Subject: Tracked underwater crawler for clearing sludge

We are a small firm that builds tank-cleaning equipment to order, each set for one customer. We need a tracked crawler robot that clears sludge from flooded tanks, sumps and culverts, together with the supply unit that stands on the bank and feeds it. Divers do this work now, and our customers want nobody in the water. We expect about 40 sets a year.

The crawler works in up to 20 m of water on 50 m of line. It must drive through a culvert entrance 750 mm wide and 900 mm high. It should move between working places at 15 m/min or more, and dig at least 50 mm below its own tracks where the sludge is soft. It must deliver at least 50 m³/h against a total head of 15 m and pass stones of 15 mm. Customers bring their own 3 inch discharge hose with camlock couplings to EN 14420-7. The operator stands well back from the edge, so he must be able to see ahead of and behind the machine, and stop everything at once.

The bank unit is rolled into place by hand and must stand within 1.7 m by 1.3 m, no higher than 1.6 m. Our truck crane lifts 1,000 kg, so crawler and bank unit, filled and ready, must each stay below that. Sites offer a 400 V, 63 A five-pole socket to IEC 60309. Nothing above 50 V may go into the water.

The sludge is abrasive and the sites are remote. Parts that wear should be stock items that a fitter can change with ordinary tools.

You are a plate and machine shop. Your mill and router can't take a whole welded chassis, and at 40 sets a year we won't pay for stamping or die-casting tools.

# The design

**What the water and the sludge ask for**

Twenty metres of water is 2 bar on every sealed space. Delivering 60 m³/h at 23 m takes 60/3600 × 1000 × 9.81 × 23 = 3.8 kW in the water, or about 7.5 kW at the shaft if the pump is 50% efficient. The tracks also drag the line. I take 2.8 kN as their grip. The reel pulls harder on a snagged line: its 500 N m at 80 bar become 500 × 110/80 = 688 N m at its 110 bar relief, or 688/0.15 = 4.6 kN at the core. That could drag a bank unit on castors to the edge, so two lugs at the back of its base are chained to a ground anchor. Chain and anchor come with each set, and a pull on site must prove the anchor to 2 × 4.6 = 9.2 kN before the crawler goes in.

**Getting power under water**

| Choice | Alternative | Why it loses |
|---|---|---|
| Oil pump ashore, oil motors aboard | Electric motors below 50 V | The slurry pump motor gives 9.4 kW, which is 196 A at 48 V, through 50 m of cable |
| Slurry pump on the head | Suction pump on the bank | Suction can overcome less than 10 m of lift and hose loss, and the total is 15 m |
| Valves aboard | Valves ashore | Five functions need ten working hoses; valves aboard need a pressure and a return hose |
| Rotary union inside the drum | Union beside the reel | 1,375 + 315 for the union + 54 for the bearing = 1,744 mm, over the 1.7 m limit |

The line therefore holds two DN19 hoses, a DN12 drain hose for the piston motors' cases, a 24 V cable and a 6 mm wire rope. The rope takes the pull through a shackle on a steel lug, so the hoses only slide in their fairleads.

A 22 kW motor turns a 45 cm³ gear pump: about 62 l/min at 160 bar, or 16.5 kW of oil.

**A dry box between two tracks**

Two 10 mm side plates, 260 mm apart inside, carry drives, rollers, idlers and the head's pivot. A bent 6 mm tub between them holds valves and driver board. Its lid spans 264 × 478 mm between the O-ring's runs. As a simply supported plate under 0.2 MPa, an 8 mm lid sees 0.57 × 0.2 × 264²/8² = 124 MPa. A 6 mm lid would see 221 MPa, above the roughly 200 MPa yield of 304.

The O-ring's groove is milled in a loose rim, because the welded chassis won't go on the mill. The rim is then welded on, clamped to a flat plate.

**A head that digs, feeds and pumps**

Two opposed flights of 220 mm bring sludge to the middle, where a screen with 17 mm slots guards the pump. The head swings from 12° below its working position to 32° above. Fully down, the flights reach 64 mm below the tracks.

The 160 mm impeller turns at 2,900 r/min, so its tip runs at 24.3 m/s and the shut-off head is about 24.3²/(2 × 9.81) = 30 m. I estimate 23 m at 60 m³/h. The volute's tongue stands 20 mm off the impeller. With 15 mm at slots and tongue, a 15 mm stone would have no room at either; the tongue gets more than the slots, so that a stone as thick as a slot still goes by. The wide gap costs some head, and the pump's test must show how much.

**What each axis needs and gets**

| Axis | Needs | Gets |
|---|---|---|
| Each track | 1.4 kN × 0.115 m = 160 N m | 300 N m from 10 cm³ through 25:1; the track slips before the drive stalls |
| Head lift | About 99 kg of head and 25 kg of sludge: 124 kg × 9.81 × 0.437 m = 530 N m, with all mass taken at the auger | 17 kN at 135 bar × 0.119 m = 2,020 N m at the worst angle |
| Auger | Unknown until tried in sludge | 250 N m, 2.3 kN at the flights' edge; 4.7 kN in the chain |
| Slurry pump | About 25 N m in water | 31 N m from 16 cm³, direct |
| Reel | To wind in a line that follows freely | 500 N m, 1.8 kN at the outer layer |

Spring brakes hold the tracks. Load-holding valves hold lift and reel. The auger runs in self-aligning 22206 bearings, since a welded hood won't keep two seats perfectly in line. The pump shaft has a double-row 3306 beside the impeller and a 6306 above. The reel runs in two 40 mm pillow blocks.

**Keeping grit out**

Rollers, idlers and auger turn behind floating face seals rated at 3 bar, with oil or grease inside. The auger's chain runs in oil in a closed case. The slurry pump has a 12 bar bellows seal under an oil chamber.

**Fifty metres of line in a small frame**

The drum has a 300 mm core, 650 mm flanges and 596 mm between them: 0.156 m³. The bundle, counted as squares, fills 2,109 mm² × 50 m = 0.105 m³. The union's ports lie under a hand hole in the core. The tank sits below the reel, and the motor stands in the panelled bay beside it under the control box.

**Making 40 sets without stamping or die-casting**

| Pieces | Material | Process |
|---|---|---|
| Chassis, head, hose guide | Stainless 304 | Laser, bending, welding; auger flights pressed to their helix; pivot holes reamed after welding |
| Rollers, hubs, housings, bosses | Stainless 304 | Turning |
| The crawler's axles, pins, stubs and pump shaft | Stainless 420, bought hardened and tempered | Turning |
| Volute, impeller | Stainless 304 | Investment casting, then machining |
| Sprockets, pump wear plate | Wear steel 450 HB | Laser |
| Fairleads; roller bushes, chain shoe | Acetal | Routing and drilling; turning |
| Bank frame | S235 tube | Sawing, welding, paint |
| Tank, reel | S235 | Laser, bending or rolling, welding; the reel's shaft ends turned |
| Panels, control box | DC01 sheet | Laser, bending, coating |
| Gaskets; door and cooler seals | NBR; foam | Laser |

Laser-cut plate lets an order change without tooling. Of our own pieces only the volute and impeller are cast, because their curved passages would be slow to weld or mill.

**Bought, so that it can be replaced**

Tracks, travel drives, oil motors, cylinder, valve bank, bearings, pivot bushes, seals, chain, lamps, cameras, electric motor, pump, cooler, union, pillow blocks, castors and switchgear are stock types. The slurry outlet is a DN80 camlock adapter. The pivots turn on 30 mm pins in wrapped bronze bushes of a catalogue size: bushes of our own would have to be reamed once pressed in, and a fitter on site has no reamer.

**Leads that move**

Hoses to the head pass freely through a window in the front wall. The pump motor's drain hose and the front camera's lead keep their slack in the bay behind it; the pump's two oil hoses stand in loops beside its motor. At the tail, a guide swings 90° each way and swivel elbows follow it. Power, data and both video signals share the cable. A radio handset shows the pictures, and its stop and the door's stop button both drop the main contactor.

**Building and servicing it**

1. Weld the bank frame; fit castors, tank, motor and pump.
2. Join the hoses to the union through the drum's hand hole, wind on the line and lower the reel into the frame.
3. Fit guide rollers, cooler, control box and panels.
4. Weld the chassis and leak-test the compartment.
5. Fit drives and sprockets, oil-filled rollers and idlers, then tracks and side guards.
6. Fit unions, valves and board; close the lids.
7. Fit the hose guide.
8. Build the head and pin it on with its cylinder.
9. Join the line to the crawler, fill and flush.

Track tension is set through slots in the side guards. With the slurry pump off its deck and the impeller removed, shaft, bearings and seal come out as one cartridge.

**Verdict against the brief**

| Target | Verdict |
|---|---|
| 750 × 900 mm entrance | Width met: 650 mm with the hose guide trailing. Height about 760 mm over the pump motor's hose ends at the head's worst angle; to be tested with the hose loops and the customer's discharge hose, which leaves upward at 411 mm in the working position. If 900 − 411 = 489 mm is too little for its coupling and bend, the outlet needs an elbow |
| 20 m of water | Lid stress met; tub, seals and welds to be tested. The tub's 6 mm floor is about as wide as the lid, so its stress, with welded edges and valve rails, must be worked out first, and ribs added if it comes near yield |
| 50 m of line | Length met; about three turns must stay on the drum, so the crawler reaches some 3 m less |
| 15 m/min | Tracks met by calculation: 24 r/min × 0.72 m = 17.3 m/min, with pump and auger stopped. Missed where the reel must follow on its inner layers: 10 r/min × π × 0.3 m = 9.4 m/min at the core, so its flow regulator must give 16 r/min |
| 50 mm below the tracks | Met: 64 mm at the flights; the hood's side plates reach 84 mm, so the sludge must be soft that deep |
| 50 m³/h at 15 m | To be tested; estimate 23 m at 60 m³/h, less what the wide tongue gap costs |
| 15 mm stones | To be tested: the slots leave such a stone 17 − 15 = 2 mm, the tongue 20 − 15 = 5 mm |
| 3 inch camlock | Met: DN80 adapter to EN 14420-7, 91.5 mm across |
| View and stop | Front and rear cameras, two stops; met in clear water, missed in stirred-up sludge |
| 1.7 × 1.3 × 1.6 m, rolled by hand | Size met: 1.64 × 1.15 × 1.55 m with the castors turned outward. Rolling to be tested: some 840 kg on four 200 mm castors needs a hard, level floor. To push two wheels over a 10 mm edge takes 2.0 kN, where 75 mm wheels would take 3.8 kN; that is still too much by hand, so such edges need boards |
| 1,000 kg each | Crawler about 350 kg; bank unit about 630 kg dry, some 840 kg with oil and line; to be weighed. The bank unit's M12 lifting eyes are too small: with two of four legs bearing at 45° they hold 2 × 240 = 480 kg. They must become M16, for 2 × 500 = 1,000 kg, with post caps to suit |
| 400 V, 63 A; under 50 V in water | Met: 41 A running; 24 V. The peak of the direct start isn't worked out; if the site's breaker can't carry it, the motor needs a soft starter |
| Stock wearing parts | Met for tracks, bearings, seals and pivot bushes; missed for sprockets, track rollers, idlers, auger flights, screen, impeller, volute, wear plate, fairleads, roller bushes and chain shoe, which are ours. Will the buyer accept them as finished spares from our shelf, the flights as a whole auger? Work with ordinary tools isn't shown: the wheel bearings are press fits, so a trial change must tell whether a puller has to come with the set |
| 40 a year, no stamping or die-casting tools | Met; the two investment castings still need patterns |

These weak spots stay open until the changes, tests and answers are in:

- The functions share 62 l/min. With the slurry pump at full speed, the auger drops to about 70 r/min and the crawler to about 3 m/min. Is that pace enough for the buyer?
- I expect about 135 bar at the valves after the hoses, and the slurry pump needs 130 bar for its full torque. So thin a margin must be measured at full flow, and the hoses enlarged if it isn't there.
- The hood is 430 mm wide inside and the tracks 600 mm, so they run partly on uncleared sludge. In the working position the flights pass 15 mm above the floor. May a layer that thick stay behind, or must the auger sit lower?
- The slots are 48 mm long, so a long flat stone can enter and jam at the tongue. The screen needs shorter slots before the stones are tried.
- If the oil fails, the track brakes close and the reel can't drag the crawler home. Nobody should dive for it, so each set comes with an anchored hand winch and a clamp that grips the line's own wire rope. The winch's size is still open: a drag test with locked tracks must give it, and prove rope and lug.
- Swung fully aside, the hose guide reaches about 450 mm from the centre line, so it must trail in a narrow entrance. A trial must show that it still does when the crawler backs out.
- The cameras see little in stirred-up sludge. An imaging sonar at each end would help but is costly: does the buyer want it, or can the operator wait for the water to clear?

The ground anchor, its chain and the recovery winch are a loose kit, which the model below doesn't have. I won't release the set before the lifting eyes, the reel's flow regulator and the screen are changed, the tub's floor is worked out and the drag test has sized the winch; working pace, leftover layer, sonar and spares wait for the buyer's answers.

design.py (build123d, millimetres) builds the pieces and their assembly, and ends with product, the parts list, where each made piece names the folder of its shop programs. Its other words: bodies: what moves as one, the first standing still; joins: how the copies of a body hold; joints: a tree, each at 0 in the pose drawn; stops: copies that meet at the end of a range; loops: pins that close a linkage; couples: gears, screws, belts and cables; cables: drawn only; order: each copy with the way it comes from, and how far; show: about six seconds of the product at work; digs: goes into the ground; yearly: how many are made in a year; spec: the ratings, loads, sizes and flows of such a product; drives: what moves each axis; tools: tool points with their payload. Part 1 of 7:

FILE: design.py
"""Tracked underwater sludge crawler, with its hydraulic power station and hose reel."""
import math
from collections import defaultdict
from functools import cache

from build123d import *


# ---------------------------------------------------------------- pose
CRAWLER_AT, CRAWLER_YAW = (2318, -465), 3  # the sprockets' axis, from the station's front left corner
HEAD_POSE, HEAD_RANGE = 15, (-12, 32)  # degrees above the working position; the cylinder's stroke ends within a degree beyond
GUIDE_POSE, GUIDE_SWING = 67, 90  # degrees to the left of straight astern

# ---------------------------------------------------------------- threads and holes
PITCH = {3: 0.5, 4: 0.7, 5: 0.8, 6: 1, 8: 1.25, 10: 1.5, 12: 1.75, 14: 2, 16: 2}
CLEAR = {3: 3.4, 4: 4.5, 6: 6.6, 8: 9, 10: 11, 12: 13.5, 14: 15.5, 16: 17}
SHEET_SCREW, SHEET_PILOT, SHEET_CLEAR = 6.3, 5, 7
EDGE_BREAK = 0.3  # the chamfer on cut edges that a hand meets
MAIN_PORT, BRANCH_PORT, GLAND_PORT, PLUG_PORT = (27, 2), (16, 1.5), (20, 1.5), (10, 1)  # thread, pitch
MIDDLE_PORT = (22, 1.5)  # for 16 mm tube and DN12 hose
ELBOW_DROP, ELBOW_L, ELBOW_R, NIPPLE_THREAD = 50, 60, 25, 12  # a 90 degree hose end, from the tip of its nipple
BRANCH_IN, MAIN_IN, GLAND_IN = 26, 30, 10  # how far unions and glands reach in from their seats

# ---------------------------------------------------------------- tracks (x right, y forward, z up from the floor)
TRACK_X, TRACK_W, TRACK_PITCH, TRACK_LINKS, TEETH = 225, 150, 72, 32, 10
TRACK_INNER_R, TRACK_BACK_R, AXLE_Z = 106, 124, 138
WHEELBASE = (TRACK_LINKS - TEETH) * TRACK_PITCH // 2
WINDOW_L, WINDOW_W, HORN_H, HORN_W = 42, 24, 16, 14  # drive windows and guide horns
SPROCKET_T, DRIVE_PILOT, DRIVE_PCD, DRIVE_FLANGE, DRIVE_BOLTS, DRIVE_PORT, DRIVE_NIPPLE = 20, 130, 156, 175, 6, 26, 54
PLATE_X, PLATE_T, PLATE_REAR, PLATE_BOTTOM, PLATE_TOP = 130, 10, -98, 44, 310  # inner track plates
SPAN = 2 * (TRACK_X - PLATE_X - PLATE_T)  # between track plate and side guard
GUARD_T, GUARD_Y, GUARD_Z = 5, (-45, 885), (50, 205)
ROLLER_D, ROLLER_W, ROLLER_WAIST, ROLLER_GROOVE = 82, 114, 46, 58
ROLLER_Y, ROLLER_Z = (180, 365, 550), AXLE_Z - TRACK_INNER_R + ROLLER_D / 2
WHEEL_BEARING, WHEEL_SEAT, AXLE_D = (20, 47, 14, 28.6), 33, 20  # 6204: bore, outside, width, inner ring
WHEEL_SEAL, SEAL_GAP, COLLAR_D, COLLAR_TIGHT = (38, 51, 20, 54), 2, 64, 0.03  # floating face seal: bore, outside, width of the pair, seat
SEAL_LIP, SEAL_LIP_L, SEAL_LIP_BACK, SEAL_RAMP = 0.5, 1.2, 25, 10  # a face seal's seat: height, length and back angle of the lip that keeps the toric in; the ramp that wedges it
SEAL_CONE, TORIC_CORD, TORIC_SQUEEZE, TORIC_AT = 15, 0.3, 0.19, 0.22  # the iron ring's cone; the toric's cord and its place over the seat's floor, as shares of the pair's width
STATIC_CORD, STATIC_DEEP, STATIC_WIDE = 2, 1.6, 2.7  # the O-ring on a shaft behind a face seal, and its groove
LEAD_IN, LEAD_IN_ANGLE = 1.2, 20  # the groove's mouth, as ISO 3601-2: wider than the free O-ring, its edges polished round
RUBBER_GRIP = 0.08  # the pump seal's rubber is drawn squeezed, this much tight; it gives 1 or more
GASKET_T, GASKET_SET = 2, 1.6  # flat rubber gaskets, free and drawn up
IDLER_HUB_D, IDLER_T, TAKE_UP = 66, 20, (-40, 10)
ANCHOR_Y, ANCHOR_T, YOKE_Y, YOKE_T, YOKE_H, YOKE_LEG_T, YOKE_SCREW_Z = 530, 30, 621, 25, 40, 8, 10
ANCHOR_HOLE, SPANNER_SLOTS, SPANNER_SLOT_H = 16.5, ((500, 518), (543, 571)), 84
ANCHOR_GUSSET, IDLER_PLAY = (140, 52), 0.3
BEARING_TIGHT = (0.005, 0.02)  # interference of a wheel's bearings: k5 on the axle, N7 in the seat, which turns
YOKE_W = SPAN - 1 - 2 * YOKE_LEG_T
MEMBER_W, MEMBER_H, MEMBER_T, MEMBER_Z, MEMBER_BOLT_X, MEMBER_BOLT_Z = 250, 68, 8, 130, 95, 16
PAD_W, PAD_T, KEEPER_T = 52, 12, 4

# ---------------------------------------------------------------- body
WALL_T, REAR_Y, BULKHEAD_Y, FRONT_Y = 6, 30, 500, 760  # the walls' forward faces
TUB_Z, RIM_Z, RIM_T, RIM_X, LID_T = 280, 473, 12, 160, 8
LID_Z = RIM_Z + RIM_T
RING_CORD, RING_X, RING_Y, RING_R, GROOVE_W, GROOVE_D = 4, 132, (23, 501), 22, 5, 3.1  # the lid's O-ring, squeezed 22%
LID_END, LID_SEAM, LID_SCREW_X = 524, 4, 146
LID_SCREWS = [(s * LID_SCREW_X, y) for s in (-1, 1) for y in range(12, 513, 100)] + [(x, y) for x in (-50, 50) for y in (12, 512)]
COVER_SCREWS = [(s * LID_SCREW_X, y) for s in (-1, 1) for y in (550, 735)]
SHOULDER_X, SHOULDER_Z, SHOULDER_T, GROMMET_HOLE = 270, 380, 3, 30
TAB_Y, TAB_L, TAB_W, TAB_T, TAB_Z = 90, 110, 92, 8, 475
GUSSET_Y = (47, 720)
SHELF_Y, SHELF_L, SHELF_W, FRONT_LAMP, MAST_AT, MAST_D, MAST_H, MAST_CAP = 730, 160, 104, (196, 785, 572), (238, 690), 40, 250, 95
LAMP_D, LAMP_L, REAR_LAMP, CAMERA_AT = 94, 68, (155, 420), (58, 412)
DOME_R, DOME_TIP = 34, 68  # the cameras' low domes end within their visors, 10 clear of the hose guide at its stop
MAIN_PORTS, TETHER_PORT, DRAIN_PORT = [(-62, 440), (-14, 440)], (-2, 384), (-36, 398)  # x, z on the rear wall
SWIVEL_OUT, SWIVEL_D, SWIVEL_UP, SWIVEL_DIP, SWIVEL_L, SWIVEL_POSE = 50, 34, 32, 10, 60, (-135, -125)  # the oil hoses' swivel elbows; their headings from +x
CONNECTOR_L, STUD_PLAY, LAMP_STUD_L = 54, 0.5, 22  # swivels, cameras and front lamps go through plain holes, are aimed, and are clamped by their nuts
TRACK_PORTS = [(x, 78) for x in (-84, -40, 40, 84)]  # x, y in the tub's floor
TOOL_PORTS = [(x, z) for x in (-50, 0, 50) for z in (318, 358)]  # x, z on the bulkhead
LAMP_PORTS, EYE_PORT, LEAK_OIL_PORT = [(x, 425) for x in (-85, -35, 35, 85)], (0, 425), (98, 338)  # lamps, front camera, case drains
STUD_IN, CROSS_L, CROSS_OUTLETS, CROSS_ARM = 18, 90, (32, 62), 34
VALVE_L, VALVE_W, VALVE_H, VALVE_BOLT_X, VALVE_BOLT_Y, RAIL_T = 310, 140, 76, 84, 138, 15  # the bank is bolted by feet beside its block, clear of all ports
VALVE_FOOT, VALVE_FOOT_T, PORT_DEPTH, TRAY_SCREW_X, TRAY_THREAD = 24, 12, 15, 25, 12
SUPPLY_PORTS, TRAVEL_PORTS = [(-48, 356), (0, 356)], [(x, 320) for x in (-54, -18, 18, 54)]  # x, z on the bank's rear face: pressure and return; the tracks
VALVE_Y = BULKHEAD_Y - WALL_T - VALVE_L / 2  # the bank's front face lies on the bulkhead
VALVE_Z = TUB_Z + WALL_T + RAIL_T
TRAY_T, TRAY_H, BOARD_W, BOARD_L, BOARD_T, BOARD_POST = 3, 62, 100, 180, 1.6, 8
BOARD_HOLES = [(x, y) for x in (-45, 45) for y in (-85, 0, 85)]
COIL_PLUGS = [(x, y) for x in (-41, 41) for y in (-66, -44, -22, 22, 44)]  # on the board
LAMP_PLUGS, TETHER_PLUG, CAMERA_PLUGS, LEAK_PLUG = [(x, 79) for x in (-27, -9, 9, 27)], (-18, -79), [(23, -79), (8, -79)], (0, 36)
BAY_SAG_Z = 290  # the pump's drain hose sags to here in the hose bay, and the front camera's lead beside it: the head takes up that slack as it goes down
HANDSET_AT = (18, 235)

# ---------------------------------------------------------------- tail and hose guide
TAIL_Z, TAIL_X, TAIL_END, TAIL_TOP, GUIDE_Y = 245, 135, -168, 345, -100
GUIDE_STOP_X, STOP_BLOCK = 80, (24, 16, 12)
TOW_AT, TOW_GRIP, TOW_R, SHACKLE_D, SHACKLE_L, SHACKLE_POSE = 18, 19, 16, 8, 32, 30  # the tow lug's hole beyond the guide's floor, its lap on the floor, its nose; the shackle hangs this many degrees down
GUIDE_W, GUIDE_T, GUIDE_TAIL, FOOT_T, GUIDE_LIFT = 84, 4, 95, 8, 2
CHANNEL_AT, CHANNEL_L, CHANNEL_H, CHANNEL_DROP, CLAMP_AT = (90, 86), 310, 86, 4, (205, 275)
FLOOR_KNEE, FLOOR_BEND, FLOOR_LEG, FLOOR_R = -8, 62, 75, 12  # the guide's floor is bent down between the cheeks, to a draining gap at the foot
HOSE_D, HOSE_APART, TETHER_D, DRAIN_D, ROPE_D = 28, 44, 12, 19, 6
CLAMP_T, CLAMP_H, CLAMP_PLAY, CLAMP_SILL, CLAMP_PLATE = 20, (CHANNEL_H - FOOT_T) / 2, 2, 4, (130, 300)
PIVOT_D, BUSH_D, BUSH_L, BUSH_FLANGE, BOSS_D, BOSS_SPIGOT, SOCKET_T, KING_BOSS_L = 30, 34, 24, 2, 56, 46, 20, 72

# ---------------------------------------------------------------- head, in its working position
PIVOT, AUGER, PUMP_Y = (815, 300), (1215, 125), 1000
ARM_X, ARM_T = 119, 8
BASE_PIN_AT, ROD_PIN_AT, LUG_X, LUG_T, BEAM_Y, RIB_W = (490, 172), (792, 172), 13, 10, 455, 70
HOOD_X, HOOD_T, HOOD_BACK, HOOD_TOP, CHEEK_T, BOX_BACK = 215, 4, 1068, 249, 8, 880
HOOD_SECTION = [(1335, 215), (1290, HOOD_TOP), (HOOD_BACK, HOOD_TOP), (HOOD_BACK, 55), (1135, 8)]
MOUTH_W, MOUTH_H, MOUTH_Z, SOLIDS, SCREEN_SLOT, SCREEN_T = 170, 110, 140, 15, 17, 6  # the flights pass 27 from the screen, clear of a stone that sticks in a slot
SCREEN_SCREWS = [(x, z) for x in (-100, 100) for z in (-45, 45)]
GRATE_Y, GRATE_Z = 1339, (130, 212)
EYE_AT, EYE_DIP, EYE_H, EYE_W = (70, 1225), 20, 70, 60  # the front camera's bracket, on the hood
FLIGHT_D, FLIGHT_PITCH, FLIGHT_T, FLIGHT_START, FLIGHT_COUNT, FLIGHT_GAP = 220, 124, 4, 6, 3, 1
CORE_D, CORE_WALL, CORE_L, JOURNAL_D, PLUG_L, CROSS_PIN_D, CROSS_PIN_X, FLIGHT_ANGLE = 60, 4, 392, 30, 55, 10, 172, -15
AUGER_SEAL, AUGER_BEARING, AUGER_SEAT_D, AUGER_FLANGE, AUGER_PCD = (48, 62, 25, 68), (30, 62, 20, 38), 80, 112, 96  # floating face seal; spherical roller bearing 22206
AUGER_RACEWAY, AUGER_PLAY, AUGER_SHIM = 54, 0.3, 1.5  # the bearing's sphere; its end play; the idle housing's shim, chosen from 0 to 3 to suit the welded hood and auger
CHAIN_X, CHAIN_LEAN, CHAIN_LINKS, CHAIN_TEETH, CHAIN_PITCH = HOOD_X + 45, 10, 30, 13, 25.4  # 16B-1
CHAIN_C = (CHAIN_LINKS - CHAIN_TEETH) * CHAIN_PITCH / 2
AUGER_MOTOR = (AUGER[0] - CHAIN_C * math.sin(math.radians(CHAIN_LEAN)), AUGER[1] + CHAIN_C * math.cos(math.radians(CHAIN_LEAN)))
SAE_PILOT, SAE_BOLTS = 82.55, 106.4  # SAE A two-bolt flange
CASE_R, CASE_T, CASE_H, CASE_LID_T, CASE_FLANGE, CASE_FLANGE_T, CASE_SCREW_R = 82, 3, 62, 6, 99, 8, 91
SHOE_AT, SHOE_D, SHOE_T, SHOE_BORE, SHOE_HOLE, SHOE_SCREW_L = 14, 44, 15, 12.2, 10, 80
SHOE_PIN_D, SHOE_PIN_L, SHOE_PIN_AT, SPLIT_PIN_HOLE = 3, 40, 5, 3.2  # a spring pin holds the shoe on its screw, this far from the tip
DECK_T, WEAR_T, INLET_D = 10, 6, 90
VOLUTE_H, VOLUTE_TOP, VOLUTE_WALL, VOLUTE_FLANGE, VOLUTE_FLANGE_T = 70, 12, 8, 29, 10
SPIRAL = [(-45, 101), (-90, 103), (-135, 106), (-180, 109), (-225, 113), (-270, 118)]  # angle, radius
TONGUE_R, OUTLET_AT, OUTLET_R, OUTLET_BORE, VOLUTE_BOLT_OUT = 100, (170, 77), 41, 76, 19  # solids pass between tongue and impeller
PUMP_Z = HOOD_TOP + DECK_T + WEAR_T + VOLUTE_H  # the volute's top face
IMPELLER_D, IMPELLER_TOP, IMPELLER_BACK, IMPELLER_HUB, IMPELLER_GAP, VANES, VANE_T = 160, -14, 7, (42, 30), 0.8, 4, 7
HOUSING_SPIGOT, HOUSING_FLANGE, HOUSING_PCD, HOUSING_D, HOUSING_H = 90, 150, 134, 118, 150
THRUST_BEARING, PUMP_BEARING, PUMP_BEARING_Z, PUMP_ABUTMENT = (30, 72, 30.2, 42), (30, 72, 19, 44.6), (21, 70), 63  # a 3306 below, a 6306 above
PUMP_SHAFT_D, COUPLING_Z, COUPLING_L = 20, 91, 50
PUMP_KEY_Z, MOTOR_KEY_Z = (-29, COUPLING_Z + 12), COUPLING_Z + COUPLING_L - 12
MOTOR_PILOT, MOTOR_PCD, MOTOR_BEND, MOTOR_BARREL, MOTOR_HEAD = 80, 100, 25, 56, 30  # ISO 3019-2 flange
PUMP_SEAL, SEAL_ROOM, OIL_PLUG_Z = (25, 41, 23, 40, 7.5), 56, 115  # rubber bellows seal: shaft, outside, length; its EN 12756 seat's diameter and depth
MOTOR_RING_CORD, MOTOR_RING_SEAT = 2, 2.8  # the O-ring under the motor lies in a chamfer

# ---------------------------------------------------------------- station
LENGTH, DEPTH, TUBE, TUBE_WALL, BEAM_WALL, TUBE_R, CAP_T = 1500, 1000, 40, 2, 4, 3, 25
BASE_Z, LOW_Z, SILL_Z, TOP_Z, BAY_X = 95, 183, 420, 1360, 660  # undersides of base and low rails, tops of the others
SMALL_SLEEVE, LARGE_SLEEVE = (18, 3.5), (25, 4.5)  # welded into the tubes to bear the bolts' preload
PANEL_T, POST_SCREW_Z, TOP_SCREW_X, SILL_SCREW_X, CROSS_SCREW_Y = 1.5, (290, 540, 790, 1040, 1290), (60, 325, 590), (715, 1075, 1435), (120, 500, 880)
GRILLE_AT, GRILLE_RINGS, GRILLE_EYE, GRILLE_WEB = (326, 468), ((145, 158), (126, 135), (106, 115), (86, 95)), (20, 74), 9
ACCESS_AT, ACCESS_D = (518, 714), 64
VENT_L, VENT_W, VENT_X, VENT_Z = 72, 14, range(143, 584, 110), range(1228, 870, -43)
CASTOR_PAD, CASTOR_PAD_T, CASTOR_TOP, TIE_X, ROOF_SCREW_X = 150, 10, 100, 75, (250, 620)
BOX_AT, BOX_W, BOX_H, BOX_D, BOX_OUT, BOX_T, BEZEL_W, BEARER_SCREW = (335, 1055), 500, 400, 200, 25, 1.5, 20, 150
BOX_SHIM = 2  # the box slides in with this much room over it, and is packed tight
BEARER_Z = (-BOX_H / 2 - TUBE / 2, BOX_H / 2 + TUBE / 2 + BOX_SHIM)
LIP_X, LIP_Y, REBATE_Z, FOAM_W, FOAM_T, FOAM_SET = (-200, 213), 160, -25, 14, 10, 6.5  # the lip that presses into the door's gasket, by a third
DOOR_W, DOOR_H, DOOR_FLANGE, DOOR_PIVOT, DOOR_OPEN, LOCK_X, HINGE_BLOCK, DOOR_PIVOT_HOLE = 452, 354, 20, 9, 110.6, 183, 15, 6.3
LOCK_Y, LOCK_PLATE = -18, (30, 96)  # the keyhole lies below the middle of its oblong plate
CONTROL_X, CONTROL_Z, CONTROL_HOLE = range(-120, 113, 58), (33, -33), 22.3
LOOM_D, LOOM_Y, LOOM_RISE, LOOM_BOX_Z, LOOM_DOOR_X = 13, 30, 80, -113, -165  # the door's leads, as one loom: its clips on the box's side and on the door, and the arch that it makes over them
LOOM_EARTH, LOOM_TERMINALS = -57, (*range(-44, 0, 8), *range(21, 50, 8))  # where those leads start, along the terminal row
LOOM_CLIP_H, LOOM_CLIP_W, LOOM_STUD_L = 60, 12, 12  # the clips hold the loom clear of the box's lip when the door is open
RAIL_Z, RAIL_L, RAIL_SCREW_X = (85, -85), 400, 190  # DIN rails
REEL_AT, REEL_X, REEL_D, REEL_T, REEL_CORE, REEL_RIM, REEL_SHAFT, REEL_TUBE = (500, 832), (765, 1365), 650, 4, 300, 25, 40, 60
REEL_BEARING_X, GEARBOX_X, GEAR_PLATE_T = (715, 1480), 630, 10
UNION_X, UNION_L, UNION_D, UNION_HEAD, UNION_HOLE, WEB_Z = 1131, 315, 140, 135, 190, 36  # the rotary union reaches into the drum, its ports on a slim neck
UNION_FLOAT, UNION_PIN = 4, (12, 50, 10, 16)  # the union's arm stands clear of the beam, and its ISO 7379 screw lies loose in a sleeve: shoulder and thread, each with its length
DOG_SCREW_L, DOG_D, DOG_L, DOG_HOLE = 25, 7, 5, 7.5  # the point of an ISO 4028 M10 screw stands in a hole of the reel's tube, and turns the union's rotor against its seals
PORT_ANGLE, WINDOW_ANGLES, WINDOW_Z, HOSE_BEND = 150, (-25, 62), (56, 200), 120  # where those ports point; the core's window over them, from that line and along the reel
HAND_COVER_ANGLES, HAND_COVER_LAP = (-32, 26), 16  # it shuts the window but for the slot where the hoses leave
TORQUE_ARM, ARM_LUG_T, BUFFER_D, BUFFER_H = (-42, 150), 12, 40, 15  # the gearbox hangs on the shaft and reacts here, between two buffers
COIL_R = [232, 238, 250, 246, 262, 264, 258, 240, 238, 262, 276, 270, 216, 214, 206, 226, 228, 214, 190]  # outer turns, left to right
GUIDE_ROLLER_Y, GUIDE_ROLLER_Z, GUIDE_ROLLER_D, GUIDE_ROLLER_WALL, GUIDE_AXLE_D, BRACKET_X, BRACKET_T, BRACKET_TOP = 58, (465, 605), 50, 3, 16, (680, 1430), 10, 635
TANK_X, TANK_Y, TANK_H, TANK_T, TANK_FLOOR_T, TANK_LID_T = (680, 1445), (135, 905), 228, 3, 4, 5
TANK_RAIL_X, TANK_BOLT_Y, FILTER_AT, FILLER_AT, LEVEL_AT, SUCTION_AT, DRAIN_AT = (757, 1368), 410, (850, 835), (1300, 840), (1180, 850), (660, 62), (1250, 190)
HATCH_AT, HATCH, HATCH_LAP, LEAK_OIL_AT = (1062, 255), (340, 150), 25, (1410, 640)  # the tank's cleaning hole; where the case drains come home
MOTOR_H, MOTOR_FEET, MOTOR_Y, BED_W, BED_L, BED_T = 180, 279, 385, 350, 350, 6  # IEC 180L
COOLER_AT, COOLER_W, COOLER_H, COOLER_T, COOLER_SCREW, COOLER_RAIL_Z = (700, 1055), 450, 410, 95, 150, 230  # y, z on the left wall, between two rails
COOLER_SEAL_W, COOLER_SEAL_T, COOLER_SET = 12, 4, 2.7  # foam between core and panel, squeezed by a third
MESH_HOLE, MESH_PITCH, MESH_COUNT = 32, 35, (12, 11)  # the guard before the core, 0.135 m2 open
RELIEF_Z, RELIEF_Y = 672, 140
MAINS_AT, INLET_W, INLET_BOX_D, ANTENNA_AT = (560, 290), 104, 70, (120, 760)  # on the rear panel


# ================================================================ sketches and places
X, Y, Z = Vector(1, 0, 0), Vector(0, 1, 0), Vector(0, 0, 1)
UP = (Align.CENTER, Align.CENTER, Align.MIN)
DOWN = (Align.CENTER, Align.CENTER, Align.MAX)
CUT = Mode.SUBTRACT


def at(x=0, y=0, z=0, up=Z, along=None):
    """A place whose own z points along up."""
    return Location(Plane((x, y, z), x_dir=along or (Y if abs(Vector(up).X) > 0.9 else X), z_dir=up))


def circle_of(pcd, count, start=0):
    return [polar(pcd / 2, start + 360 * k / count) for k in range(count)]


def outline(points):
    """A face through (x, y) or (x, y, corner radius)."""
    ends = []
    for k, p in enumerate(points):
        here, before, after = (Vector(*q[:2]) for q in (p, points[k - 1], points[(k + 1) % len(points)]))
        if len(p) < 3 or not p[2]:
            ends.append((here, None, here))
            continue
        a, b = (before - here).normalized(), (after - here).normalized()
        half = math.acos(a.dot(b)) / 2
        ends.append((here + a * (p[2] / math.tan(half)), here + (a + b).normalized() * (p[2] / math.sin(half) - p[2]), here + b * (p[2] / math.tan(half))))
    edges = []
    for (start, middle, end), following in zip(ends, ends[1:] + ends[:1]):
        if middle is not None:
            edges.append(Edge.make_three_point_arc(start, middle, end))
        if (following[0] - end).length > 1e-6:
            edges.append(Edge.make_line(end, following[0]))
    face = Face(Wire(edges))
    return face if face.normal_at().Z > 0 else -face


def folded(points, t, r):
    """The section of bent sheet: one face runs through points, the metal lies to their left, r is the inside radius."""
    spots = [Vector(*p) for p in points]
    ways = [(b - a).normalized() for a, b in zip(spots, spots[1:])]
    near, far = [], []
    for p, a, b in zip(spots, ways[:1] + ways, ways + ways[-1:]):
        turn = a.cross(b).Z
        q = p + Z.cross(a + b) * (t / (1 + a.dot(b)))
        near.append((p.X, p.Y, 0 if abs(turn) < 1e-9 else r + t * (turn > 0)))
        far.append((q.X, q.Y, 0 if abs(turn) < 1e-9 else r + t * (turn < 0)))
    return outline(near + far[::-1])


def chamfered(profile):
    """(diameter, z) or (diameter, z, chamfer) corners as plain (radius, z) points."""
    spots, points = [Vector(p[0] / 2, p[1]) for p in profile], []
    for k, (p, here) in enumerate(zip(profile, spots)):
        for other in (spots[k - 1], spots[(k + 1) % len(spots)])[:2 if len(p) > 2 else 1]:
            q = here + (other - here).normalized() * (p[2] if len(p) > 2 else 0)
            points.append((q.X, q.Y))
    return points


def half_section(profile):
    """The face that is revolved about z for a round piece."""
    return Plane.XZ * outline(chamfered(profile))


def blind_thread(d, depth):
    """(diameter, depth) down a tapped hole: thread, tap drill and drill point."""
    core = round(d - PITCH[d], 1)
    floor = depth + 3 * PITCH[d]
    return [(d, 0), (d, depth), (core, depth), (core, floor), (0, floor + 0.3 * core)]


def tapped_end(d, depth, z, way):
    """The profile's corners for a tapped hole in the end face at z, from the mouth inward."""
    return [(across, z + way * deep) for across, deep in blind_thread(d, depth)]


@cache
def tapped_hole(d, depth):
    return Solid.revolve(half_section([(0, 0), *tapped_end(d, depth, 0, -1)]), 360, Axis.Z)


def pierce(d, spots):
    """Round holes in the open sketch."""
    with Locations(*spots):
        Circle(d / 2, mode=CUT)


def hexagon(af, z0, z1):
    corners = [Vector(*p, z0) for p in circle_of(af / math.cos(math.pi / 6), 6)]
    return Solid.extrude(Face(Wire.make_polygon(corners)), (0, 0, z1 - z0))


def rod(d, start, end):
    way = Vector(end) - Vector(start)
    return Solid.make_cylinder(d / 2, way.length, Plane(start, z_dir=way))


def block(x0, x1, y0, y1, z0, z1):
    return Solid.make_box(x1 - x0, y1 - y0, z1 - z0, Plane((x0, y0, z0)))


def turned(profile):
    with BuildPart() as piece:
        revolve(half_section(profile), Axis.Z)
    return piece.part


def keyway(width, length, shaft, z):
    """The room of a form A key in a shaft along z, on its +x side."""
    floor = shaft / 2 - KEY[width][1]
    slot = outline([(x * length / 2, y * width / 2, width / 2) for x, y in ((-1, -1), (1, -1), (1, 1), (-1, 1))])
    return Solid.extrude(Plane((floor, 0, z), x_dir=Z, z_dir=X) * slot, X * width)


def key_place(width, shaft, z):
    return at(shaft / 2 - KEY[width][1], 0, z, up=X, along=Z)


# ================================================================ standard parts
KEY = {6: (6, 3.5, 2.8), 8: (7, 4, 3.3), 12: (8, 5, 3.3), 14: (9, 5.5, 3.8)}  # DIN 6885: height, depth in the shaft, depth in the hub
HEX = {6: (10, 4, 5.2), 8: (13, 5.3, 6.8), 10: (16, 6.4, 8.4), 12: (18, 7.5, 10.8), 14: (21, 8.8, 12.8), 16: (24, 10, 14.8)}  # flats, head, nut
SOCKET = {3: (5.5, 2.5), 6: (10, 5), 8: (13, 6), 10: (16, 8), 12: (18, 10)}  # ISO 4762: head, key
BUTTON = {4: (7.6, 2.2, 2.5), 6: (10.5, 3.3, 4), 8: (14, 4.4, 5), 10: (17.5, 5.5, 6)}  # ISO 7380: head, height, key


@cache
def make_cap_screw(d, length):
    head, key = SOCKET[d]
    with BuildPart() as screw:
        revolve(half_section([(0, -length), (d, -length, 0.6 if d > 4 else 0.3), (d, 0), (head, 0), (head, d, d / 10), (0, d)]), Axis.Z)
        add(hexagon(key, 0.45 * d, d), mode=CUT)
    return screw.part


@cache
def make_button_screw(d, length):
    head, high, key = BUTTON[d]
    with BuildPart() as screw:
        revolve(half_section([(0, -length), (d, -length, 0.6), (d, 0), (head, 0), (head, 0.15 * high), (0.85 * head, 0.65 * high), (0.55 * head, high), (0, high)]), Axis.Z)
        add(hexagon(key, 0.4 * high, high), mode=CUT)
    return screw.part


@cache
def make_sunk_screw(d, length):
    with BuildPart() as screw:
        revolve(half_section([(0, -length), (d, -length, 0.6), (d, -0.62 * d), (2.24 * d, 0), (0, 0)]), Axis.Z)
        add(hexagon(BUTTON[d][2], -0.44 * d, 0), mode=CUT)
    return screw.part


def make_shoulder_screw(d, length, thread, thread_l):
    head, top = 1.5 * d, length + 0.75 * d
    with BuildPart() as screw:  # ISO 7379; its shoulder seats on z = 0
        revolve(half_section([(0, -thread_l), (thread, -thread_l, 0.6), (thread, 0), (d, 0), (d, length), (head, length), (head, top, 1), (0, top)]), Axis.Z)
        add(hexagon(d / 2, top - 0.4 * d, top), mode=CUT)
    return screw.part


@cache
def make_hex_bolt(d, length):
    with BuildPart() as bolt:
        revolve(half_section([(0, -length), (d, -length, 0.6), (d, 0), (0, 0)]), Axis.Z)
        add(hexagon(HEX[d][0], 0, HEX[d][1]))
    return bolt.part


@cache
def make_nut(d, thin=False):
    with BuildPart() as nut:
        add(hexagon(HEX[d][0], 0, d / 2 if thin else HEX[d][2]))
        Cylinder(d / 2, 4 * d, mode=CUT)
    return nut.part


@cache
def make_insert_nut(d):
    flats, _, high = HEX[d]
    with BuildPart() as nut:  # ISO 7040
        add(hexagon(flats, 0, high))
        revolve(half_section([(0, high), (0.94 * flats, high), (0.8 * flats, high + 0.3 * d), (0, high + 0.3 * d)]), Axis.Z)
        Cylinder(d / 2, 4 * d, mode=CUT)
    return nut.part


@cache
def make_wall_nut(d, flats, high):
    with BuildPart() as nut:  # the locknut of a bulkhead union or gland
        add(hexagon(flats, 0, high))
        Cylinder(d / 2, 4 * d, mode=CUT)
    return nut.part


@cache
def make_o_ring(bore, cord):
    with BuildPart() as ring:
        Torus((bore + cord) / 2, cord / 2)
    return ring.part


@cache
def make_earth_stud():
    return turned([(0, 0), (14, 0), (14, 3), (6, 3), (6, 13, 0.6), (0, 13)])


@cache
def make_set_screw(d, length):
    with BuildPart() as screw:
        revolve(half_section([(0, -length), (d, -length, 1), (d, 0), (0, 0)]), Axis.Z)
        add(hexagon(d / 2, -d / 2, 0), mode=CUT)
    return screw.part


def make_dog_screw(d, length):
    with BuildPart() as screw:  # ISO 4028
        add([make_set_screw(d, length - DOG_L), rod(DOG_D, (0, 0, -length), (0, 0, DOG_L - length))])
        chamfer(screw.edges().group_by(Axis.Z)[0], 0.5)
    return screw.part


@cache
def make_sheet_screw(d, length):
    with BuildPart() as screw:
        revolve(half_section([(0, -length), (0.2 * d, -length), (d, 0.8 * d - length), (d, 0), (1.9 * d, 0), (1.9 * d, 0.48 * d), (1.27 * d, 0.83 * d), (0, 0.83 * d)]), Axis.Z)
        with Locations((0, 0, 0.83 * d)):
            Box(d, d / 5, 0.9 * d, mode=CUT)
            Box(d / 5, d, 0.9 * d, mode=CUT)
    return screw.part


@cache
def make_ring(bore, outside, width):
    return turned([(bore, 0), (outside, 0), (outside, width), (bore, width)])


def make_inner_ring(bearing):
    bore, _, width, land = bearing
    return turned([(bore, 0, 0.6), (land, 0), (land, width), (bore, width, 0.6)])


def make_outer_ring(bearing):
    _, outside, width, land = bearing
    return turned([(land + 0.1, 0), (outside, 0, 0.6), (outside, width, 0.6), (land + 0.1, width)])


@cache
def make_key(width, length):
    with BuildPart() as key:
        with BuildSketch():
            SlotOverall(length, width)
        extrude(amount=KEY[width][0])
    return key.part


@cache
def make_spacer():
    with BuildPart() as spacer:  # M3, male and female
        add([hexagon(5.5, 0, BOARD_POST), rod(3, (0, 0, -5), (0, 0, 0))])
        add(rod(3, (0, 0, 2), (0, 0, BOARD_POST)), mode=CUT)
    return spacer.part


@cache
def make_fitting(port, thread, inside):
    """A 24 degree cone union with the hose's nut and ferrule on it; it seats on z = 0."""
    d = port[0]
    with BuildPart() as fitting:
        add([rod(d, (0, 0, -thread), (0, 0, 0)), rod(d - 4, (0, 0, -inside), (0, 0, 2.1 * d)), hexagon(d + 6, 0, 0.4 * d), hexagon(d + 3, 0.55 * d, 1.1 * d), rod(d + 2, (0, 0, 1.25 * d), (0, 0, 2.1 * d))])
        Cylinder(0.3 * d, 6 * d, mode=CUT)
    return fitting.part


def tube_union_length(port):
    return 1.6 * port[0]


@cache
def make_tube_union(port):
    """A stud union with the cutting ring's nut on it; it seats on z = 0."""
    d, length = port[0], tube_union_length(port)
    with BuildPart() as union:
        add([rod(d, (0, 0, -NIPPLE_THREAD), (0, 0, length)), hexagon(d + 5, 0, 0.45 * d), hexagon(d + 5, 0.75 * d, length)])
        Cylinder(0.27 * d, 6 * d, mode=CUT)
    return union.part


@cache
def make_hose_elbow(port, hose):
    """A swept hose end: its nut goes on a nipple that ends at z = 0, and the hose leaves its ferrule along x."""
    d = port[0]
    with BuildPart() as end:
        with BuildLine(Plane.XZ) as spine:
            FilletPolyline((0, 0), (0, ELBOW_DROP), (ELBOW_L, ELBOW_DROP), radius=ELBOW_R)
        with BuildSketch():
            Circle(d / 2 - 3)
        sweep(path=spine.line)
        add([hexagon(d + 5, -NIPPLE_THREAD, 8), rod(hose + 1, (ELBOW_R + 1, 0, ELBOW_DROP), (ELBOW_L, 0, ELBOW_DROP))])
        with BuildSketch():
            Circle(0.27 * d)
        sweep(path=spine.line, mode=CUT)
        add(rod(d, (0, 0, -NIPPLE_THREAD), (0, 0, 0)), mode=CUT)
    return end.part


@cache
def make_swivel_body():
    """The fixed part of a swivel elbow: it seats on z = 0, and its barrel stands along y."""
    d = MAIN_PORT[0]
    with BuildPart() as body:
        add([rod(d, (0, 0, -18), (0, 0, 0)), rod(d - 4, (0, 0, -MAIN_IN), (0, 0, SWIVEL_OUT)), hexagon(d + 6, 0, 0.4 * d)])
        add([rod(SWIVEL_D, (0, -SWIVEL_D / 2, SWIVEL_OUT), (0, SWIVEL_UP / 2, SWIVEL_OUT)), rod(22, (0, 0, SWIVEL_OUT), (0, SWIVEL_UP + 8, SWIVEL_OUT))])
        add([rod(0.6 * d, (0, 0, -MAIN_IN), (0, 0, SWIVEL_OUT)), rod(0.6 * d, (0, -10, SWIVEL_OUT), (0, SWIVEL_UP + 8, SWIVEL_OUT))], mode=CUT)
    return body.part


SWIVEL_HOSE = Pos(0, 0, SWIVEL_UP) * Rot(0, 90 + SWIVEL_DIP, 0)  # on the turning part: the hose's axis


@cache
def make_swivel_head():
    """The turning part, about z, with the hose's nut and ferrule."""
    d = MAIN_PORT[0]
    with BuildPart() as head:
        add(rod(SWIVEL_D, (0, 0, SWIVEL_UP / 2 + 0.1), (0, 0, 1.5 * SWIVEL_UP)))
        add([SWIVEL_HOSE * solid for solid in (rod(d - 6, (0, 0, 0), (0, 0, SWIVEL_L)), hexagon(d + 3, 25, 38), rod(d + 2, (0, 0, 40), (0, 0, SWIVEL_L)))])
        add([rod(22.1, (0, 0, 0), (0, 0, SWIVEL_UP + 8.1)), SWIVEL_HOSE * rod(0.5 * d, (0, 0, 0), (0, 0, SWIVEL_L))], mode=CUT)
    return head.part


@cache
def make_drain_cross():
    d = BRANCH_PORT[0]
    with BuildPart() as union:  # gathers the three motors' leak oil
        add([rod(d, (0, 0, -16), (0, 0, 0)), rod(d - 4, (0, 0, -BRANCH_IN), (0, 0, 0)), hexagon(d + 6, 0, CROSS_L - 16), rod(d, (0, 0, 0), (0, 0, CROSS_L))])
        add([rod(d, (0, 0, z), (0, CROSS_ARM, z)) for z in CROSS_OUTLETS])
        add([rod(0.6 * d, (0, 0, -BRANCH_IN), (0, 0, CROSS_L)), *(rod(0.4 * d, (0, 0, z), (0, CROSS_ARM, z)) for z in CROSS_OUTLETS)], mode=CUT)
    return union.part


@cache
def make_tether_socket():
    d = GLAND_PORT[0]
    with BuildPart() as socket:  # a wet-mate bulkhead connector; a keyed plug goes on its nose
        revolve(half_section([(0, -GLAND_IN), (d, -GLAND_IN), (d, 0), (d, 20, 1), (0, 20)]), Axis.Z)
        add(hexagon(d + 4, 0, 7))
    return socket.part


@cache
def make_tether_plug():
    d = GLAND_PORT[0]
    return turned([(d, 8), (d + 8, 8, 1), (d + 8, 32, 2), (d, 32), (TETHER_D + 2, CONNECTOR_L), (0, CONNECTOR_L), (0, 20), (d, 20)])


@cache
def make_oil_plug():
    with BuildPart() as plug:  # DIN 906
        add(rod(PLUG_PORT[0], (0, 0, -8), (0, 0, 0)))
        add(hexagon(5, -4, 0), mode=CUT)
    return plug.part


@cache
def make_gland():
    d = GLAND_PORT[0]
    with BuildPart() as gland:
        revolve(half_section([(0, -GLAND_IN), (d, -GLAND_IN), (d, 0), (d + 1, 0), (d + 1, 20), (d - 4, 24), (0, 24)]), Axis.Z)
        add([hexagon(d + 4, 0, 6), hexagon(d + 4, 9, 18)])
        Cylinder(TETHER_D / 2 + 0.5, 60, mode=CUT)
    return gland.part


# ================================================================ units as sold
RAM_BORE = 40  # bore
RAM_ROD = 25  # rod diameter
RAM_CLOSED = 275  # from pin to pin, closed
RAM_STROKE = 100  # stroke
RAM_TUBE = 50  # tube's outside diameter
RAM_PIN = 20  # pin diameter
RAM_EYE = 40  # eye's or fork's outside diameter
RAM_EYE_W = 25  # width of the eye or fork, along the pin
RAM_SLOT = 0  # gap in the fork (0 = an eye)
RAM_NECK = 24.0  # from a pin to the shoulder behind it
RAM_BASE = 18  # thickness of the base
RAM_PISTON = 32  # length of the piston
RAM_GLAND = 65.0  # length of the gland that guides the rod
RAM_PORT = 13.2  # port thread's outside diameter


def ram_eye(x, way):
    with BuildPart() as end:  # an eye, or a fork when SLOT isn't 0
        with Locations(Location((x, 0, 0), (90, 0, 0))):
            Cylinder(RAM_EYE / 2, RAM_EYE_W)
        with Locations((x + way * RAM_NECK / 2, 0, 0)):
            Box(RAM_NECK, RAM_EYE_W, RAM_EYE * 0.8)
        with Locations(Location((x, 0, 0), (90, 0, 0))):
            Cylinder(RAM_PIN / 2 + 0.1, RAM_EYE_W, mode=Mode.SUBTRACT)
        if RAM_SLOT:
            with Locations((x, 0, 0)):
                Box(RAM_EYE + 3, RAM_SLOT, RAM_EYE + 3, mode=Mode.SUBTRACT)
    return end.part


@cache
def make_ram_barrel():
    front = RAM_CLOSED - RAM_NECK - 12
    with BuildPart() as barrel:
        with Locations(Location(((RAM_NECK + front) / 2, 0, 0), (0, 90, 0))):
            Cylinder(RAM_TUBE / 2, front - RAM_NECK)
        chamfer(barrel.edges().filter_by(GeomType.CIRCLE), 2)
        with BuildSketch(Plane.YZ.offset(front - 10)):
            Circle(RAM_TUBE / 2)
            Circle(RAM_TUBE / 2 - 1, mode=Mode.SUBTRACT)
        extrude(amount=1.5, mode=Mode.SUBTRACT)  # the joint of the screwed gland
        for x in (RAM_NECK + RAM_BASE + 4, front - RAM_GLAND):  # oil ports
            with Locations((x, 0, RAM_TUBE / 4 + 5)):
                Cylinder(RAM_PORT / 2 + 4, RAM_TUBE / 2 + 10)
            with Locations((x, 0, RAM_TUBE / 2 + 4)):
                Cylinder(RAM_PORT / 2, 12, mode=Mode.SUBTRACT)
        with Locations(Location(((RAM_NECK + RAM_BASE + front - RAM_GLAND) / 2, 0, 0), (0, 90, 0))):
            Cylinder(RAM_BORE / 2, front - RAM_GLAND - RAM_NECK - RAM_BASE, mode=Mode.SUBTRACT)
        with Locations(Location((front - RAM_GLAND / 2, 0, 0), (0, 90, 0))):
            Cylinder(RAM_ROD / 2 + 0.05, RAM_GLAND + 2, mode=Mode.SUBTRACT)
        add(ram_eye(0, 1))
    return barrel.part


@cache
def make_ram_rod():
    tail = RAM_NECK + RAM_BASE
    with BuildPart() as rod:
        with Locations(Location((tail + RAM_PISTON / 2, 0, 0), (0, 90, 0))):
            Cylinder(RAM_BORE / 2 - 0.05, RAM_PISTON)
        with Locations(Location(((tail + RAM_CLOSED - RAM_NECK + 2) / 2, 0, 0), (0, 90, 0))):
            Cylinder(RAM_ROD / 2, RAM_CLOSED - RAM_NECK + 2 - tail)
        add(ram_eye(RAM_CLOSED, -1))
    return rod.part


UCP_H = 49.2  # shaft height
UCP_L = 184  # length of the foot
UCP_A = 54  # width of the foot
UCP_E = 137  # bolt spacing
UCP_HOLE = 17  # bolt slot width
UCP_SLOT = 21  # bolt slot length
UCP_G = 18  # foot thickness at the bolts
UCP_TOP = 98  # height in all
UCP_BODY = 35  # width of the housing round the bearing
UCP_BORE = 40  # shaft diameter
UCP_SEAT = 80  # ball seat of the insert
UCP_B = 49.2  # inner ring's length
UCP_SHORT = 19  # inner ring from the middle to its short end
UCP_BO = 21  # insert's outer ring width
UCP_RIM = 51.8  # inner ring's outside
UCP_GRUB = 8  # two grub screws, 120 degrees apart
UCP_END = 8  # grub screws from the long end
UCP_INSERT = Location((0, UCP_SHORT, UCP_H), (90, 0, 0))
UCP_GRUBS = [at(*polar(UCP_BORE / 2 + UCP_GRUB, turn), UCP_B - UCP_END, up=polar(1, turn)) for turn in (30, 150)]  # their outer ends, on the inner ring


@cache
def make_ucp_housing():
    hub = UCP_TOP - UCP_H
    with BuildPart() as housing:
        with BuildSketch():
            RectangleRounded(UCP_L, UCP_A, 0.3 * UCP_A)
        extrude(amount=UCP_G)
        fillet(housing.edges().group_by(Axis.Z)[-1], 2)
        with BuildSketch(Plane.XZ):
            with Locations((0, UCP_H)):
                Circle(hub)
            Polygon((-1.12 * hub, 0.5 * UCP_G), (1.12 * hub, 0.5 * UCP_G), (hub, UCP_H), (-hub, UCP_H), align=None)
        extrude(amount=UCP_BODY / 2, both=True)
        split(bisect_by=Plane.XY)  # nothing hangs below the foot
        with Locations(Pos(0, 0, UCP_H) * Rot(0, 40, 0)):  # the grease nipple
            Cylinder(3.5, hub + 3, align=(Align.CENTER, Align.CENTER, Align.MIN))
            Cylinder(2.2, hub + 7, align=(Align.CENTER, Align.CENTER, Align.MIN))
        with Locations((0, 0, UCP_H)):
            Sphere(UCP_SEAT / 2 + 0.2, mode=Mode.SUBTRACT)  # the insert swivels in this seat
        with Locations((0, UCP_BODY / 2, UCP_H)):
            Box(UCP_BO + 0.6, UCP_BODY, UCP_SEAT + 0.4, mode=Mode.SUBTRACT)  # the insert goes in here, turned on edge
        Box(1.7 * hub, UCP_A - 14, 0.6 * UCP_G, mode=Mode.SUBTRACT)  # hollow below
        with BuildSketch():
            with Locations((-UCP_E / 2, 0), (UCP_E / 2, 0)):
                SlotOverall(UCP_SLOT, UCP_HOLE)
        extrude(amount=UCP_G, mode=Mode.SUBTRACT)
    return housing.part


@cache
def make_ucp_outer_ring():
    with BuildPart() as ring:
        Sphere(UCP_SEAT / 2)
        Cylinder(UCP_SEAT, UCP_BO, mode=Mode.INTERSECT)
        Cylinder(UCP_RIM / 2 + 0.05, UCP_BO, mode=Mode.SUBTRACT)
        with Locations((0, 0, -UCP_BO / 2), (0, 0, UCP_BO / 2)):
            Cylinder(0.2 * UCP_RIM + 0.3 * UCP_SEAT, 2.4, mode=Mode.SUBTRACT)  # the seals lie a little deep
    return Location((0, 0, UCP_H), (90, 0, 0)) * ring.part


@cache
def make_ucp_inner_ring():
    with BuildPart() as ring:
        Cylinder(UCP_RIM / 2, UCP_B, align=(Align.CENTER, Align.CENTER, Align.MIN))
        chamfer(ring.edges().filter_by(GeomType.CIRCLE), 0.6)
        Cylinder(UCP_BORE / 2, 3 * UCP_B, mode=Mode.SUBTRACT)
        add([spot * rod(UCP_GRUB, (0, 0, 0), (0, 0, -UCP_GRUB - 2)) for spot in UCP_GRUBS], mode=CUT)
    return ring.part


CHAINWHEEL_PITCH = CHAIN_PITCH  # chain pitch
CHAINWHEEL_ROLLER = 15.88  # chain roller diameter
CHAINWHEEL_N = CHAIN_TEETH  # teeth
CHAINWHEEL_T = 16.2  # tooth width
CHAINWHEEL_PCD = 106.14  # pitch diameter
CHAINWHEEL_OD = 117  # diameter over the tips
CHAINWHEEL_BORE = 25  # bore
CHAINWHEEL_HUB = 78  # hub diameter
CHAINWHEEL_L = 40  # overall length, teeth and hub
CHAINWHEEL_KEY = 8  # keyway width; 0 for a pilot bore
CHAINWHEEL_KEY_TOP = 15.8  # keyway's floor from the bore's axis
CHAINWHEEL_SCREW = 6  # set screw thread; 0 for a pilot bore


@cache
def make_chainwheel_sprocket():
    seat, flank = 0.505 * CHAINWHEEL_ROLLER, 0.12 * CHAINWHEEL_ROLLER * (CHAINWHEEL_N + 2)  # radii of a roller's seat and of the tooth's flank
    t = math.radians(70 - 45 / CHAINWHEEL_N)  # half the angle that the seat spans
    side = 0.13 * CHAINWHEEL_PITCH  # the teeth narrow to the tips by this on each face
    root = CHAINWHEEL_OD / 2 - 0.5 * CHAINWHEEL_PITCH
    p = CHAINWHEEL_PCD / 2
    end = (p - seat * math.cos(t), seat * math.sin(t))  # where seat and flank meet
    mid, (fx, fy) = p - seat, (p - (seat + flank) * math.cos(t), (seat + flank) * math.sin(t))  # seat's floor; flank's centre
    far = math.hypot(fx, fy)
    r = min(CHAINWHEEL_OD / 2 + 0.3, far + 0.98 * flank)
    turn = math.atan2(fy, fx) - math.acos((far ** 2 + r ** 2 - flank ** 2) / (2 * far * r))
    tip = (r * math.cos(turn), r * math.sin(turn))  # where the flank leaves the tips' circle
    a = (math.atan2(end[1] - fy, end[0] - fx) + math.atan2(tip[1] - fy, tip[0] - fx)) / 2
    on = (fx + flank * math.cos(a), fy + flank * math.sin(a))
    with BuildPart() as sprocket:
        with BuildSketch(Plane.XZ):
            with BuildLine():  # half the section
                Polyline((0, -CHAINWHEEL_T / 2), (root, -CHAINWHEEL_T / 2), (CHAINWHEEL_OD / 2, side - CHAINWHEEL_T / 2), (CHAINWHEEL_OD / 2, CHAINWHEEL_T / 2 - side), (root, CHAINWHEEL_T / 2), (CHAINWHEEL_HUB / 2, CHAINWHEEL_T / 2), (CHAINWHEEL_HUB / 2, CHAINWHEEL_L - CHAINWHEEL_T / 2), (0, CHAINWHEEL_L - CHAINWHEEL_T / 2), close=True)
            make_face()
        revolve(axis=Axis.Z)
        with BuildSketch(mode=Mode.PRIVATE) as gap:
            with BuildLine():  # between two teeth
                ThreePointArc(end, (mid, 0), (end[0], -end[1]))
                ThreePointArc((end[0], -end[1]), (on[0], -on[1]), (tip[0], -tip[1]))
                Polyline((tip[0], -tip[1]), (r + 1, -tip[1]), (r + 1, tip[1]), tip)
                ThreePointArc(tip, on, end)
            make_face()
        with BuildSketch(Plane.XY.offset(-CHAINWHEEL_T / 2)):
            with PolarLocations(0, CHAINWHEEL_N):
                add(gap.sketch)
        extrude(amount=CHAINWHEEL_T, mode=Mode.SUBTRACT)
        Cylinder(CHAINWHEEL_BORE / 2, 3 * CHAINWHEEL_L, mode=Mode.SUBTRACT)
        if CHAINWHEEL_KEY:
            with Locations((CHAINWHEEL_KEY_TOP / 2, 0, 0)):
                Box(CHAINWHEEL_KEY_TOP, CHAINWHEEL_KEY, 3 * CHAINWHEEL_L, mode=Mode.SUBTRACT)
            with Locations(Location((CHAINWHEEL_HUB / 4, 0, CHAINWHEEL_L / 2), (0, 90, 0)), Location((0, CHAINWHEEL_HUB / 4, CHAINWHEEL_L / 2), (90, 0, 0))):
                Cylinder(CHAINWHEEL_SCREW / 2, CHAINWHEEL_HUB / 2 + 1, mode=Mode.SUBTRACT)  # set screws, one on the key
    return sprocket.part


ROLLER_CHAIN_PITCH = CHAIN_PITCH  # pitch
ROLLER_CHAIN_LINKS = CHAIN_LINKS  # length in pitches, an even number
ROLLER_CHAIN_ROLLER = CHAINWHEEL_ROLLER  # roller diameter
ROLLER_CHAIN_B1 = 17.02  # width between the inner plates
ROLLER_CHAIN_B2 = 25.45  # width over an inner link
ROLLER_CHAIN_PIN = 8.28  # pin diameter
ROLLER_CHAIN_PIN_L = 36.1  # pin length: width over the whole chain
ROLLER_CHAIN_H = 21.08  # plate height
ROLLER_CHAIN_WAIST = 17  # plate height in its middle; H where the plates are straight
ROLLER_CHAIN_PLATES = [[-14.4, 3.1], [14.4, 3.1]]  # outer plates: middle and thickness of each
ROLLER_CHAIN_N1 = CHAIN_TEETH  # teeth of sprocket 1
ROLLER_CHAIN_N2 = CHAIN_TEETH  # teeth of sprocket 2
ROLLER_CHAIN_C = CHAIN_C  # distance between the sprockets' axes

def chain_places():
    # where each link's middle lies: the pins step by one pitch, clockwise from the top of sprocket 1
    r1, r2 = [ROLLER_CHAIN_PITCH / 2 / math.sin(math.pi / n) for n in (ROLLER_CHAIN_N1, ROLLER_CHAIN_N2)]
    a = math.asin((r1 - r2) / ROLLER_CHAIN_C)
    run, wrap2 = ROLLER_CHAIN_C * math.cos(a) / ROLLER_CHAIN_PITCH, ROLLER_CHAIN_N2 * (0.5 - a / math.pi)  # in pitches
    pins = []
    for s in range(ROLLER_CHAIN_LINKS):
        if s < run:  # upper run
            pins.append(Vector(r1 * math.sin(a), r1 * math.cos(a)) + Vector(math.cos(a), -math.sin(a)) * s * ROLLER_CHAIN_PITCH)
        elif s < run + wrap2:  # round sprocket 2
            pins.append(Vector(ROLLER_CHAIN_C, 0) + Vector(0, r2).rotate(Axis.Z, -math.degrees(a) - (s - run) * 360 / ROLLER_CHAIN_N2))
        elif s < 2 * run + wrap2:  # lower run
            pins.append(Vector(ROLLER_CHAIN_C + r2 * math.sin(a), -r2 * math.cos(a)) - Vector(math.cos(a), math.sin(a)) * (s - run - wrap2) * ROLLER_CHAIN_PITCH)
        else:  # round sprocket 1
            pins.append(Vector(0, -r1).rotate(Axis.Z, math.degrees(a) - (s - 2 * run - wrap2) * 360 / ROLLER_CHAIN_N1))
    return [Location((p + q) / 2, (0, 0, math.degrees(math.atan2(q.Y - p.Y, q.X - p.X)))) for p, q in zip(pins, pins[1:] + pins[:1])]


def chain_link(planes, thick, pin, pin_length):
    with BuildPart() as link:
        with BuildSketch(*[Plane.XY.offset(z) for z in planes]):
            SlotCenterToCenter(ROLLER_CHAIN_PITCH, ROLLER_CHAIN_H)
            pierce(ROLLER_CHAIN_PITCH, [(0, s * (ROLLER_CHAIN_WAIST + ROLLER_CHAIN_PITCH) / 2) for s in (-1, 1)])
        extrude(amount=thick / 2, both=True)
        with Locations((-ROLLER_CHAIN_PITCH / 2, 0), (ROLLER_CHAIN_PITCH / 2, 0)):
            Cylinder(pin / 2, pin_length)
    return link.part.solid()


@cache
def make_chain():
    inner = chain_link([s * (ROLLER_CHAIN_B1 + ROLLER_CHAIN_B2) / 4 for s in (-1, 1)], (ROLLER_CHAIN_B2 - ROLLER_CHAIN_B1) / 2, ROLLER_CHAIN_ROLLER, ROLLER_CHAIN_B1)
    outer = chain_link([z for z, _ in ROLLER_CHAIN_PLATES], ROLLER_CHAIN_PLATES[0][1], ROLLER_CHAIN_PIN, ROLLER_CHAIN_PIN_L)
    with BuildPart() as chain:
        add([spot * (inner, outer)[k % 2] for k, spot in enumerate(chain_places())])
    return chain.part


CASTOR_D = 200  # wheel diameter
CASTOR_W = 50  # tread width
CASTOR_H = 235  # total height, floor to plate top
CASTOR_PL = 135  # plate length
CASTOR_PW = 110  # plate width
CASTOR_PT = 5  # plate thickness
CASTOR_HX = 105  # bolt holes apart, along the plate's length
CASTOR_HY = 80  # bolt holes apart, along its width
CASTOR_HOLE = 11  # bolt hole
CASTOR_OFF = 56  # axle behind the swivel axis
CASTOR_HUB = 58  # hub length, between the fork's legs
CASTOR_AXLE = 12  # axle bolt
CASTOR_T = 4  # fork sheet thickness
CASTOR_RACE = 80  # diameter of the swivel bearing
CASTOR_RH = 13  # height of the swivel bearing


@cache
def make_castor_plate():
    with BuildPart() as plate:
        with Locations((0, 0, -CASTOR_PT / 2)):
            Box(CASTOR_PL, CASTOR_PW, CASTOR_PT)
        fillet(plate.edges().filter_by(Axis.Z), 2.5 * CASTOR_PT)
        with GridLocations(CASTOR_HX, CASTOR_HY, 2, 2):
            Hole(CASTOR_HOLE / 2)
        with Locations((0, 0, -CASTOR_PT)):  # upper ball race
            Cone(0.36 * CASTOR_RACE, 0.46 * CASTOR_RACE, 0.45 * CASTOR_RH, rotation=(180, 0, 0), align=(Align.CENTER, Align.CENTER, Align.MIN))
        floor = CASTOR_PT + CASTOR_RH + CASTOR_T
        Cylinder(CASTOR_AXLE / 2 + 1, floor + 0.4, align=DOWN)  # king pin, riveted under the fork
        with Locations((0, 0, -floor - 0.2)):
            Cone(0.8 * CASTOR_AXLE + 1, 0.6 * CASTOR_AXLE, 0.3 * CASTOR_AXLE, rotation=(180, 0, 0), align=(Align.CENTER, Align.CENTER, Align.MIN))
        Cylinder(0.8 * CASTOR_AXLE, CASTOR_PT, mode=Mode.SUBTRACT)  # the pin's head lies sunk in the plate
    return plate.part


@cache
def make_castor_fork():
    top, axle = -CASTOR_PT - CASTOR_RH, CASTOR_D / 2 - CASTOR_H
    with BuildPart() as fork:
        with BuildSketch(Plane.YZ):  # bent sheet: a crown and two legs
            with Locations((0, top - CASTOR_H)):
                RectangleRounded(CASTOR_HUB + 2 * CASTOR_T, 2 * CASTOR_H, 2.5 * CASTOR_T)
                RectangleRounded(CASTOR_HUB, 2 * CASTOR_H - 2 * CASTOR_T, 1.5 * CASTOR_T, mode=Mode.SUBTRACT)
        extrude(amount=2 * CASTOR_D, both=True)
        with BuildSketch(Plane.XZ):  # outline from the side
            with Locations((-CASTOR_OFF, axle)):
                Circle(1.3 * CASTOR_AXLE)
            with Locations((0, top - CASTOR_RH / 2)):
                Rectangle(CASTOR_RACE, CASTOR_RH)
            with Locations((-CASTOR_OFF - 0.2 * CASTOR_D, axle + 0.49 * CASTOR_D + 6)):
                Circle(5)
            make_hull()
        extrude(amount=CASTOR_D, both=True, mode=Mode.INTERSECT)
        with Locations((-CASTOR_RACE / 2 - CASTOR_D, 0, top)):  # the crown is open above the pedal
            Box(2 * CASTOR_D, CASTOR_HUB, 6 * CASTOR_T, mode=Mode.SUBTRACT)
        with Locations((0, 0, top)):  # lower ball race
            Cone(CASTOR_RACE / 2, 0.46 * CASTOR_RACE, 0.5 * CASTOR_RH, align=(Align.CENTER, Align.CENTER, Align.MIN))
        with Locations((0, 0, top)):
            Cylinder(CASTOR_AXLE / 2 + 1.1, 3 * CASTOR_RH, mode=Mode.SUBTRACT)
        with Locations(Location((-CASTOR_OFF, 0, axle), (90, 0, 0))):
            Cylinder(CASTOR_AXLE / 2, CASTOR_HUB + 2 * CASTOR_T + 1.6 * CASTOR_AXLE)
        for side in (-1, 1):  # bolt head and nut
            with BuildSketch(Plane((-CASTOR_OFF, side * (CASTOR_HUB / 2 + CASTOR_T), axle), (1, 0, 0), (0, side, 0))):
                RegularPolygon(0.8 * CASTOR_AXLE, 6, major_radius=False)
            extrude(amount=0.65 * CASTOR_AXLE)
        with Locations(Location((-CASTOR_OFF - 0.2 * CASTOR_D, 0, axle + 0.49 * CASTOR_D + 6), (90, 0, 0))):
            Cylinder(2.5, CASTOR_HUB + 2 * CASTOR_T + 2)  # the pedal's rivet
        add(castor_pedal())
    return fork.part
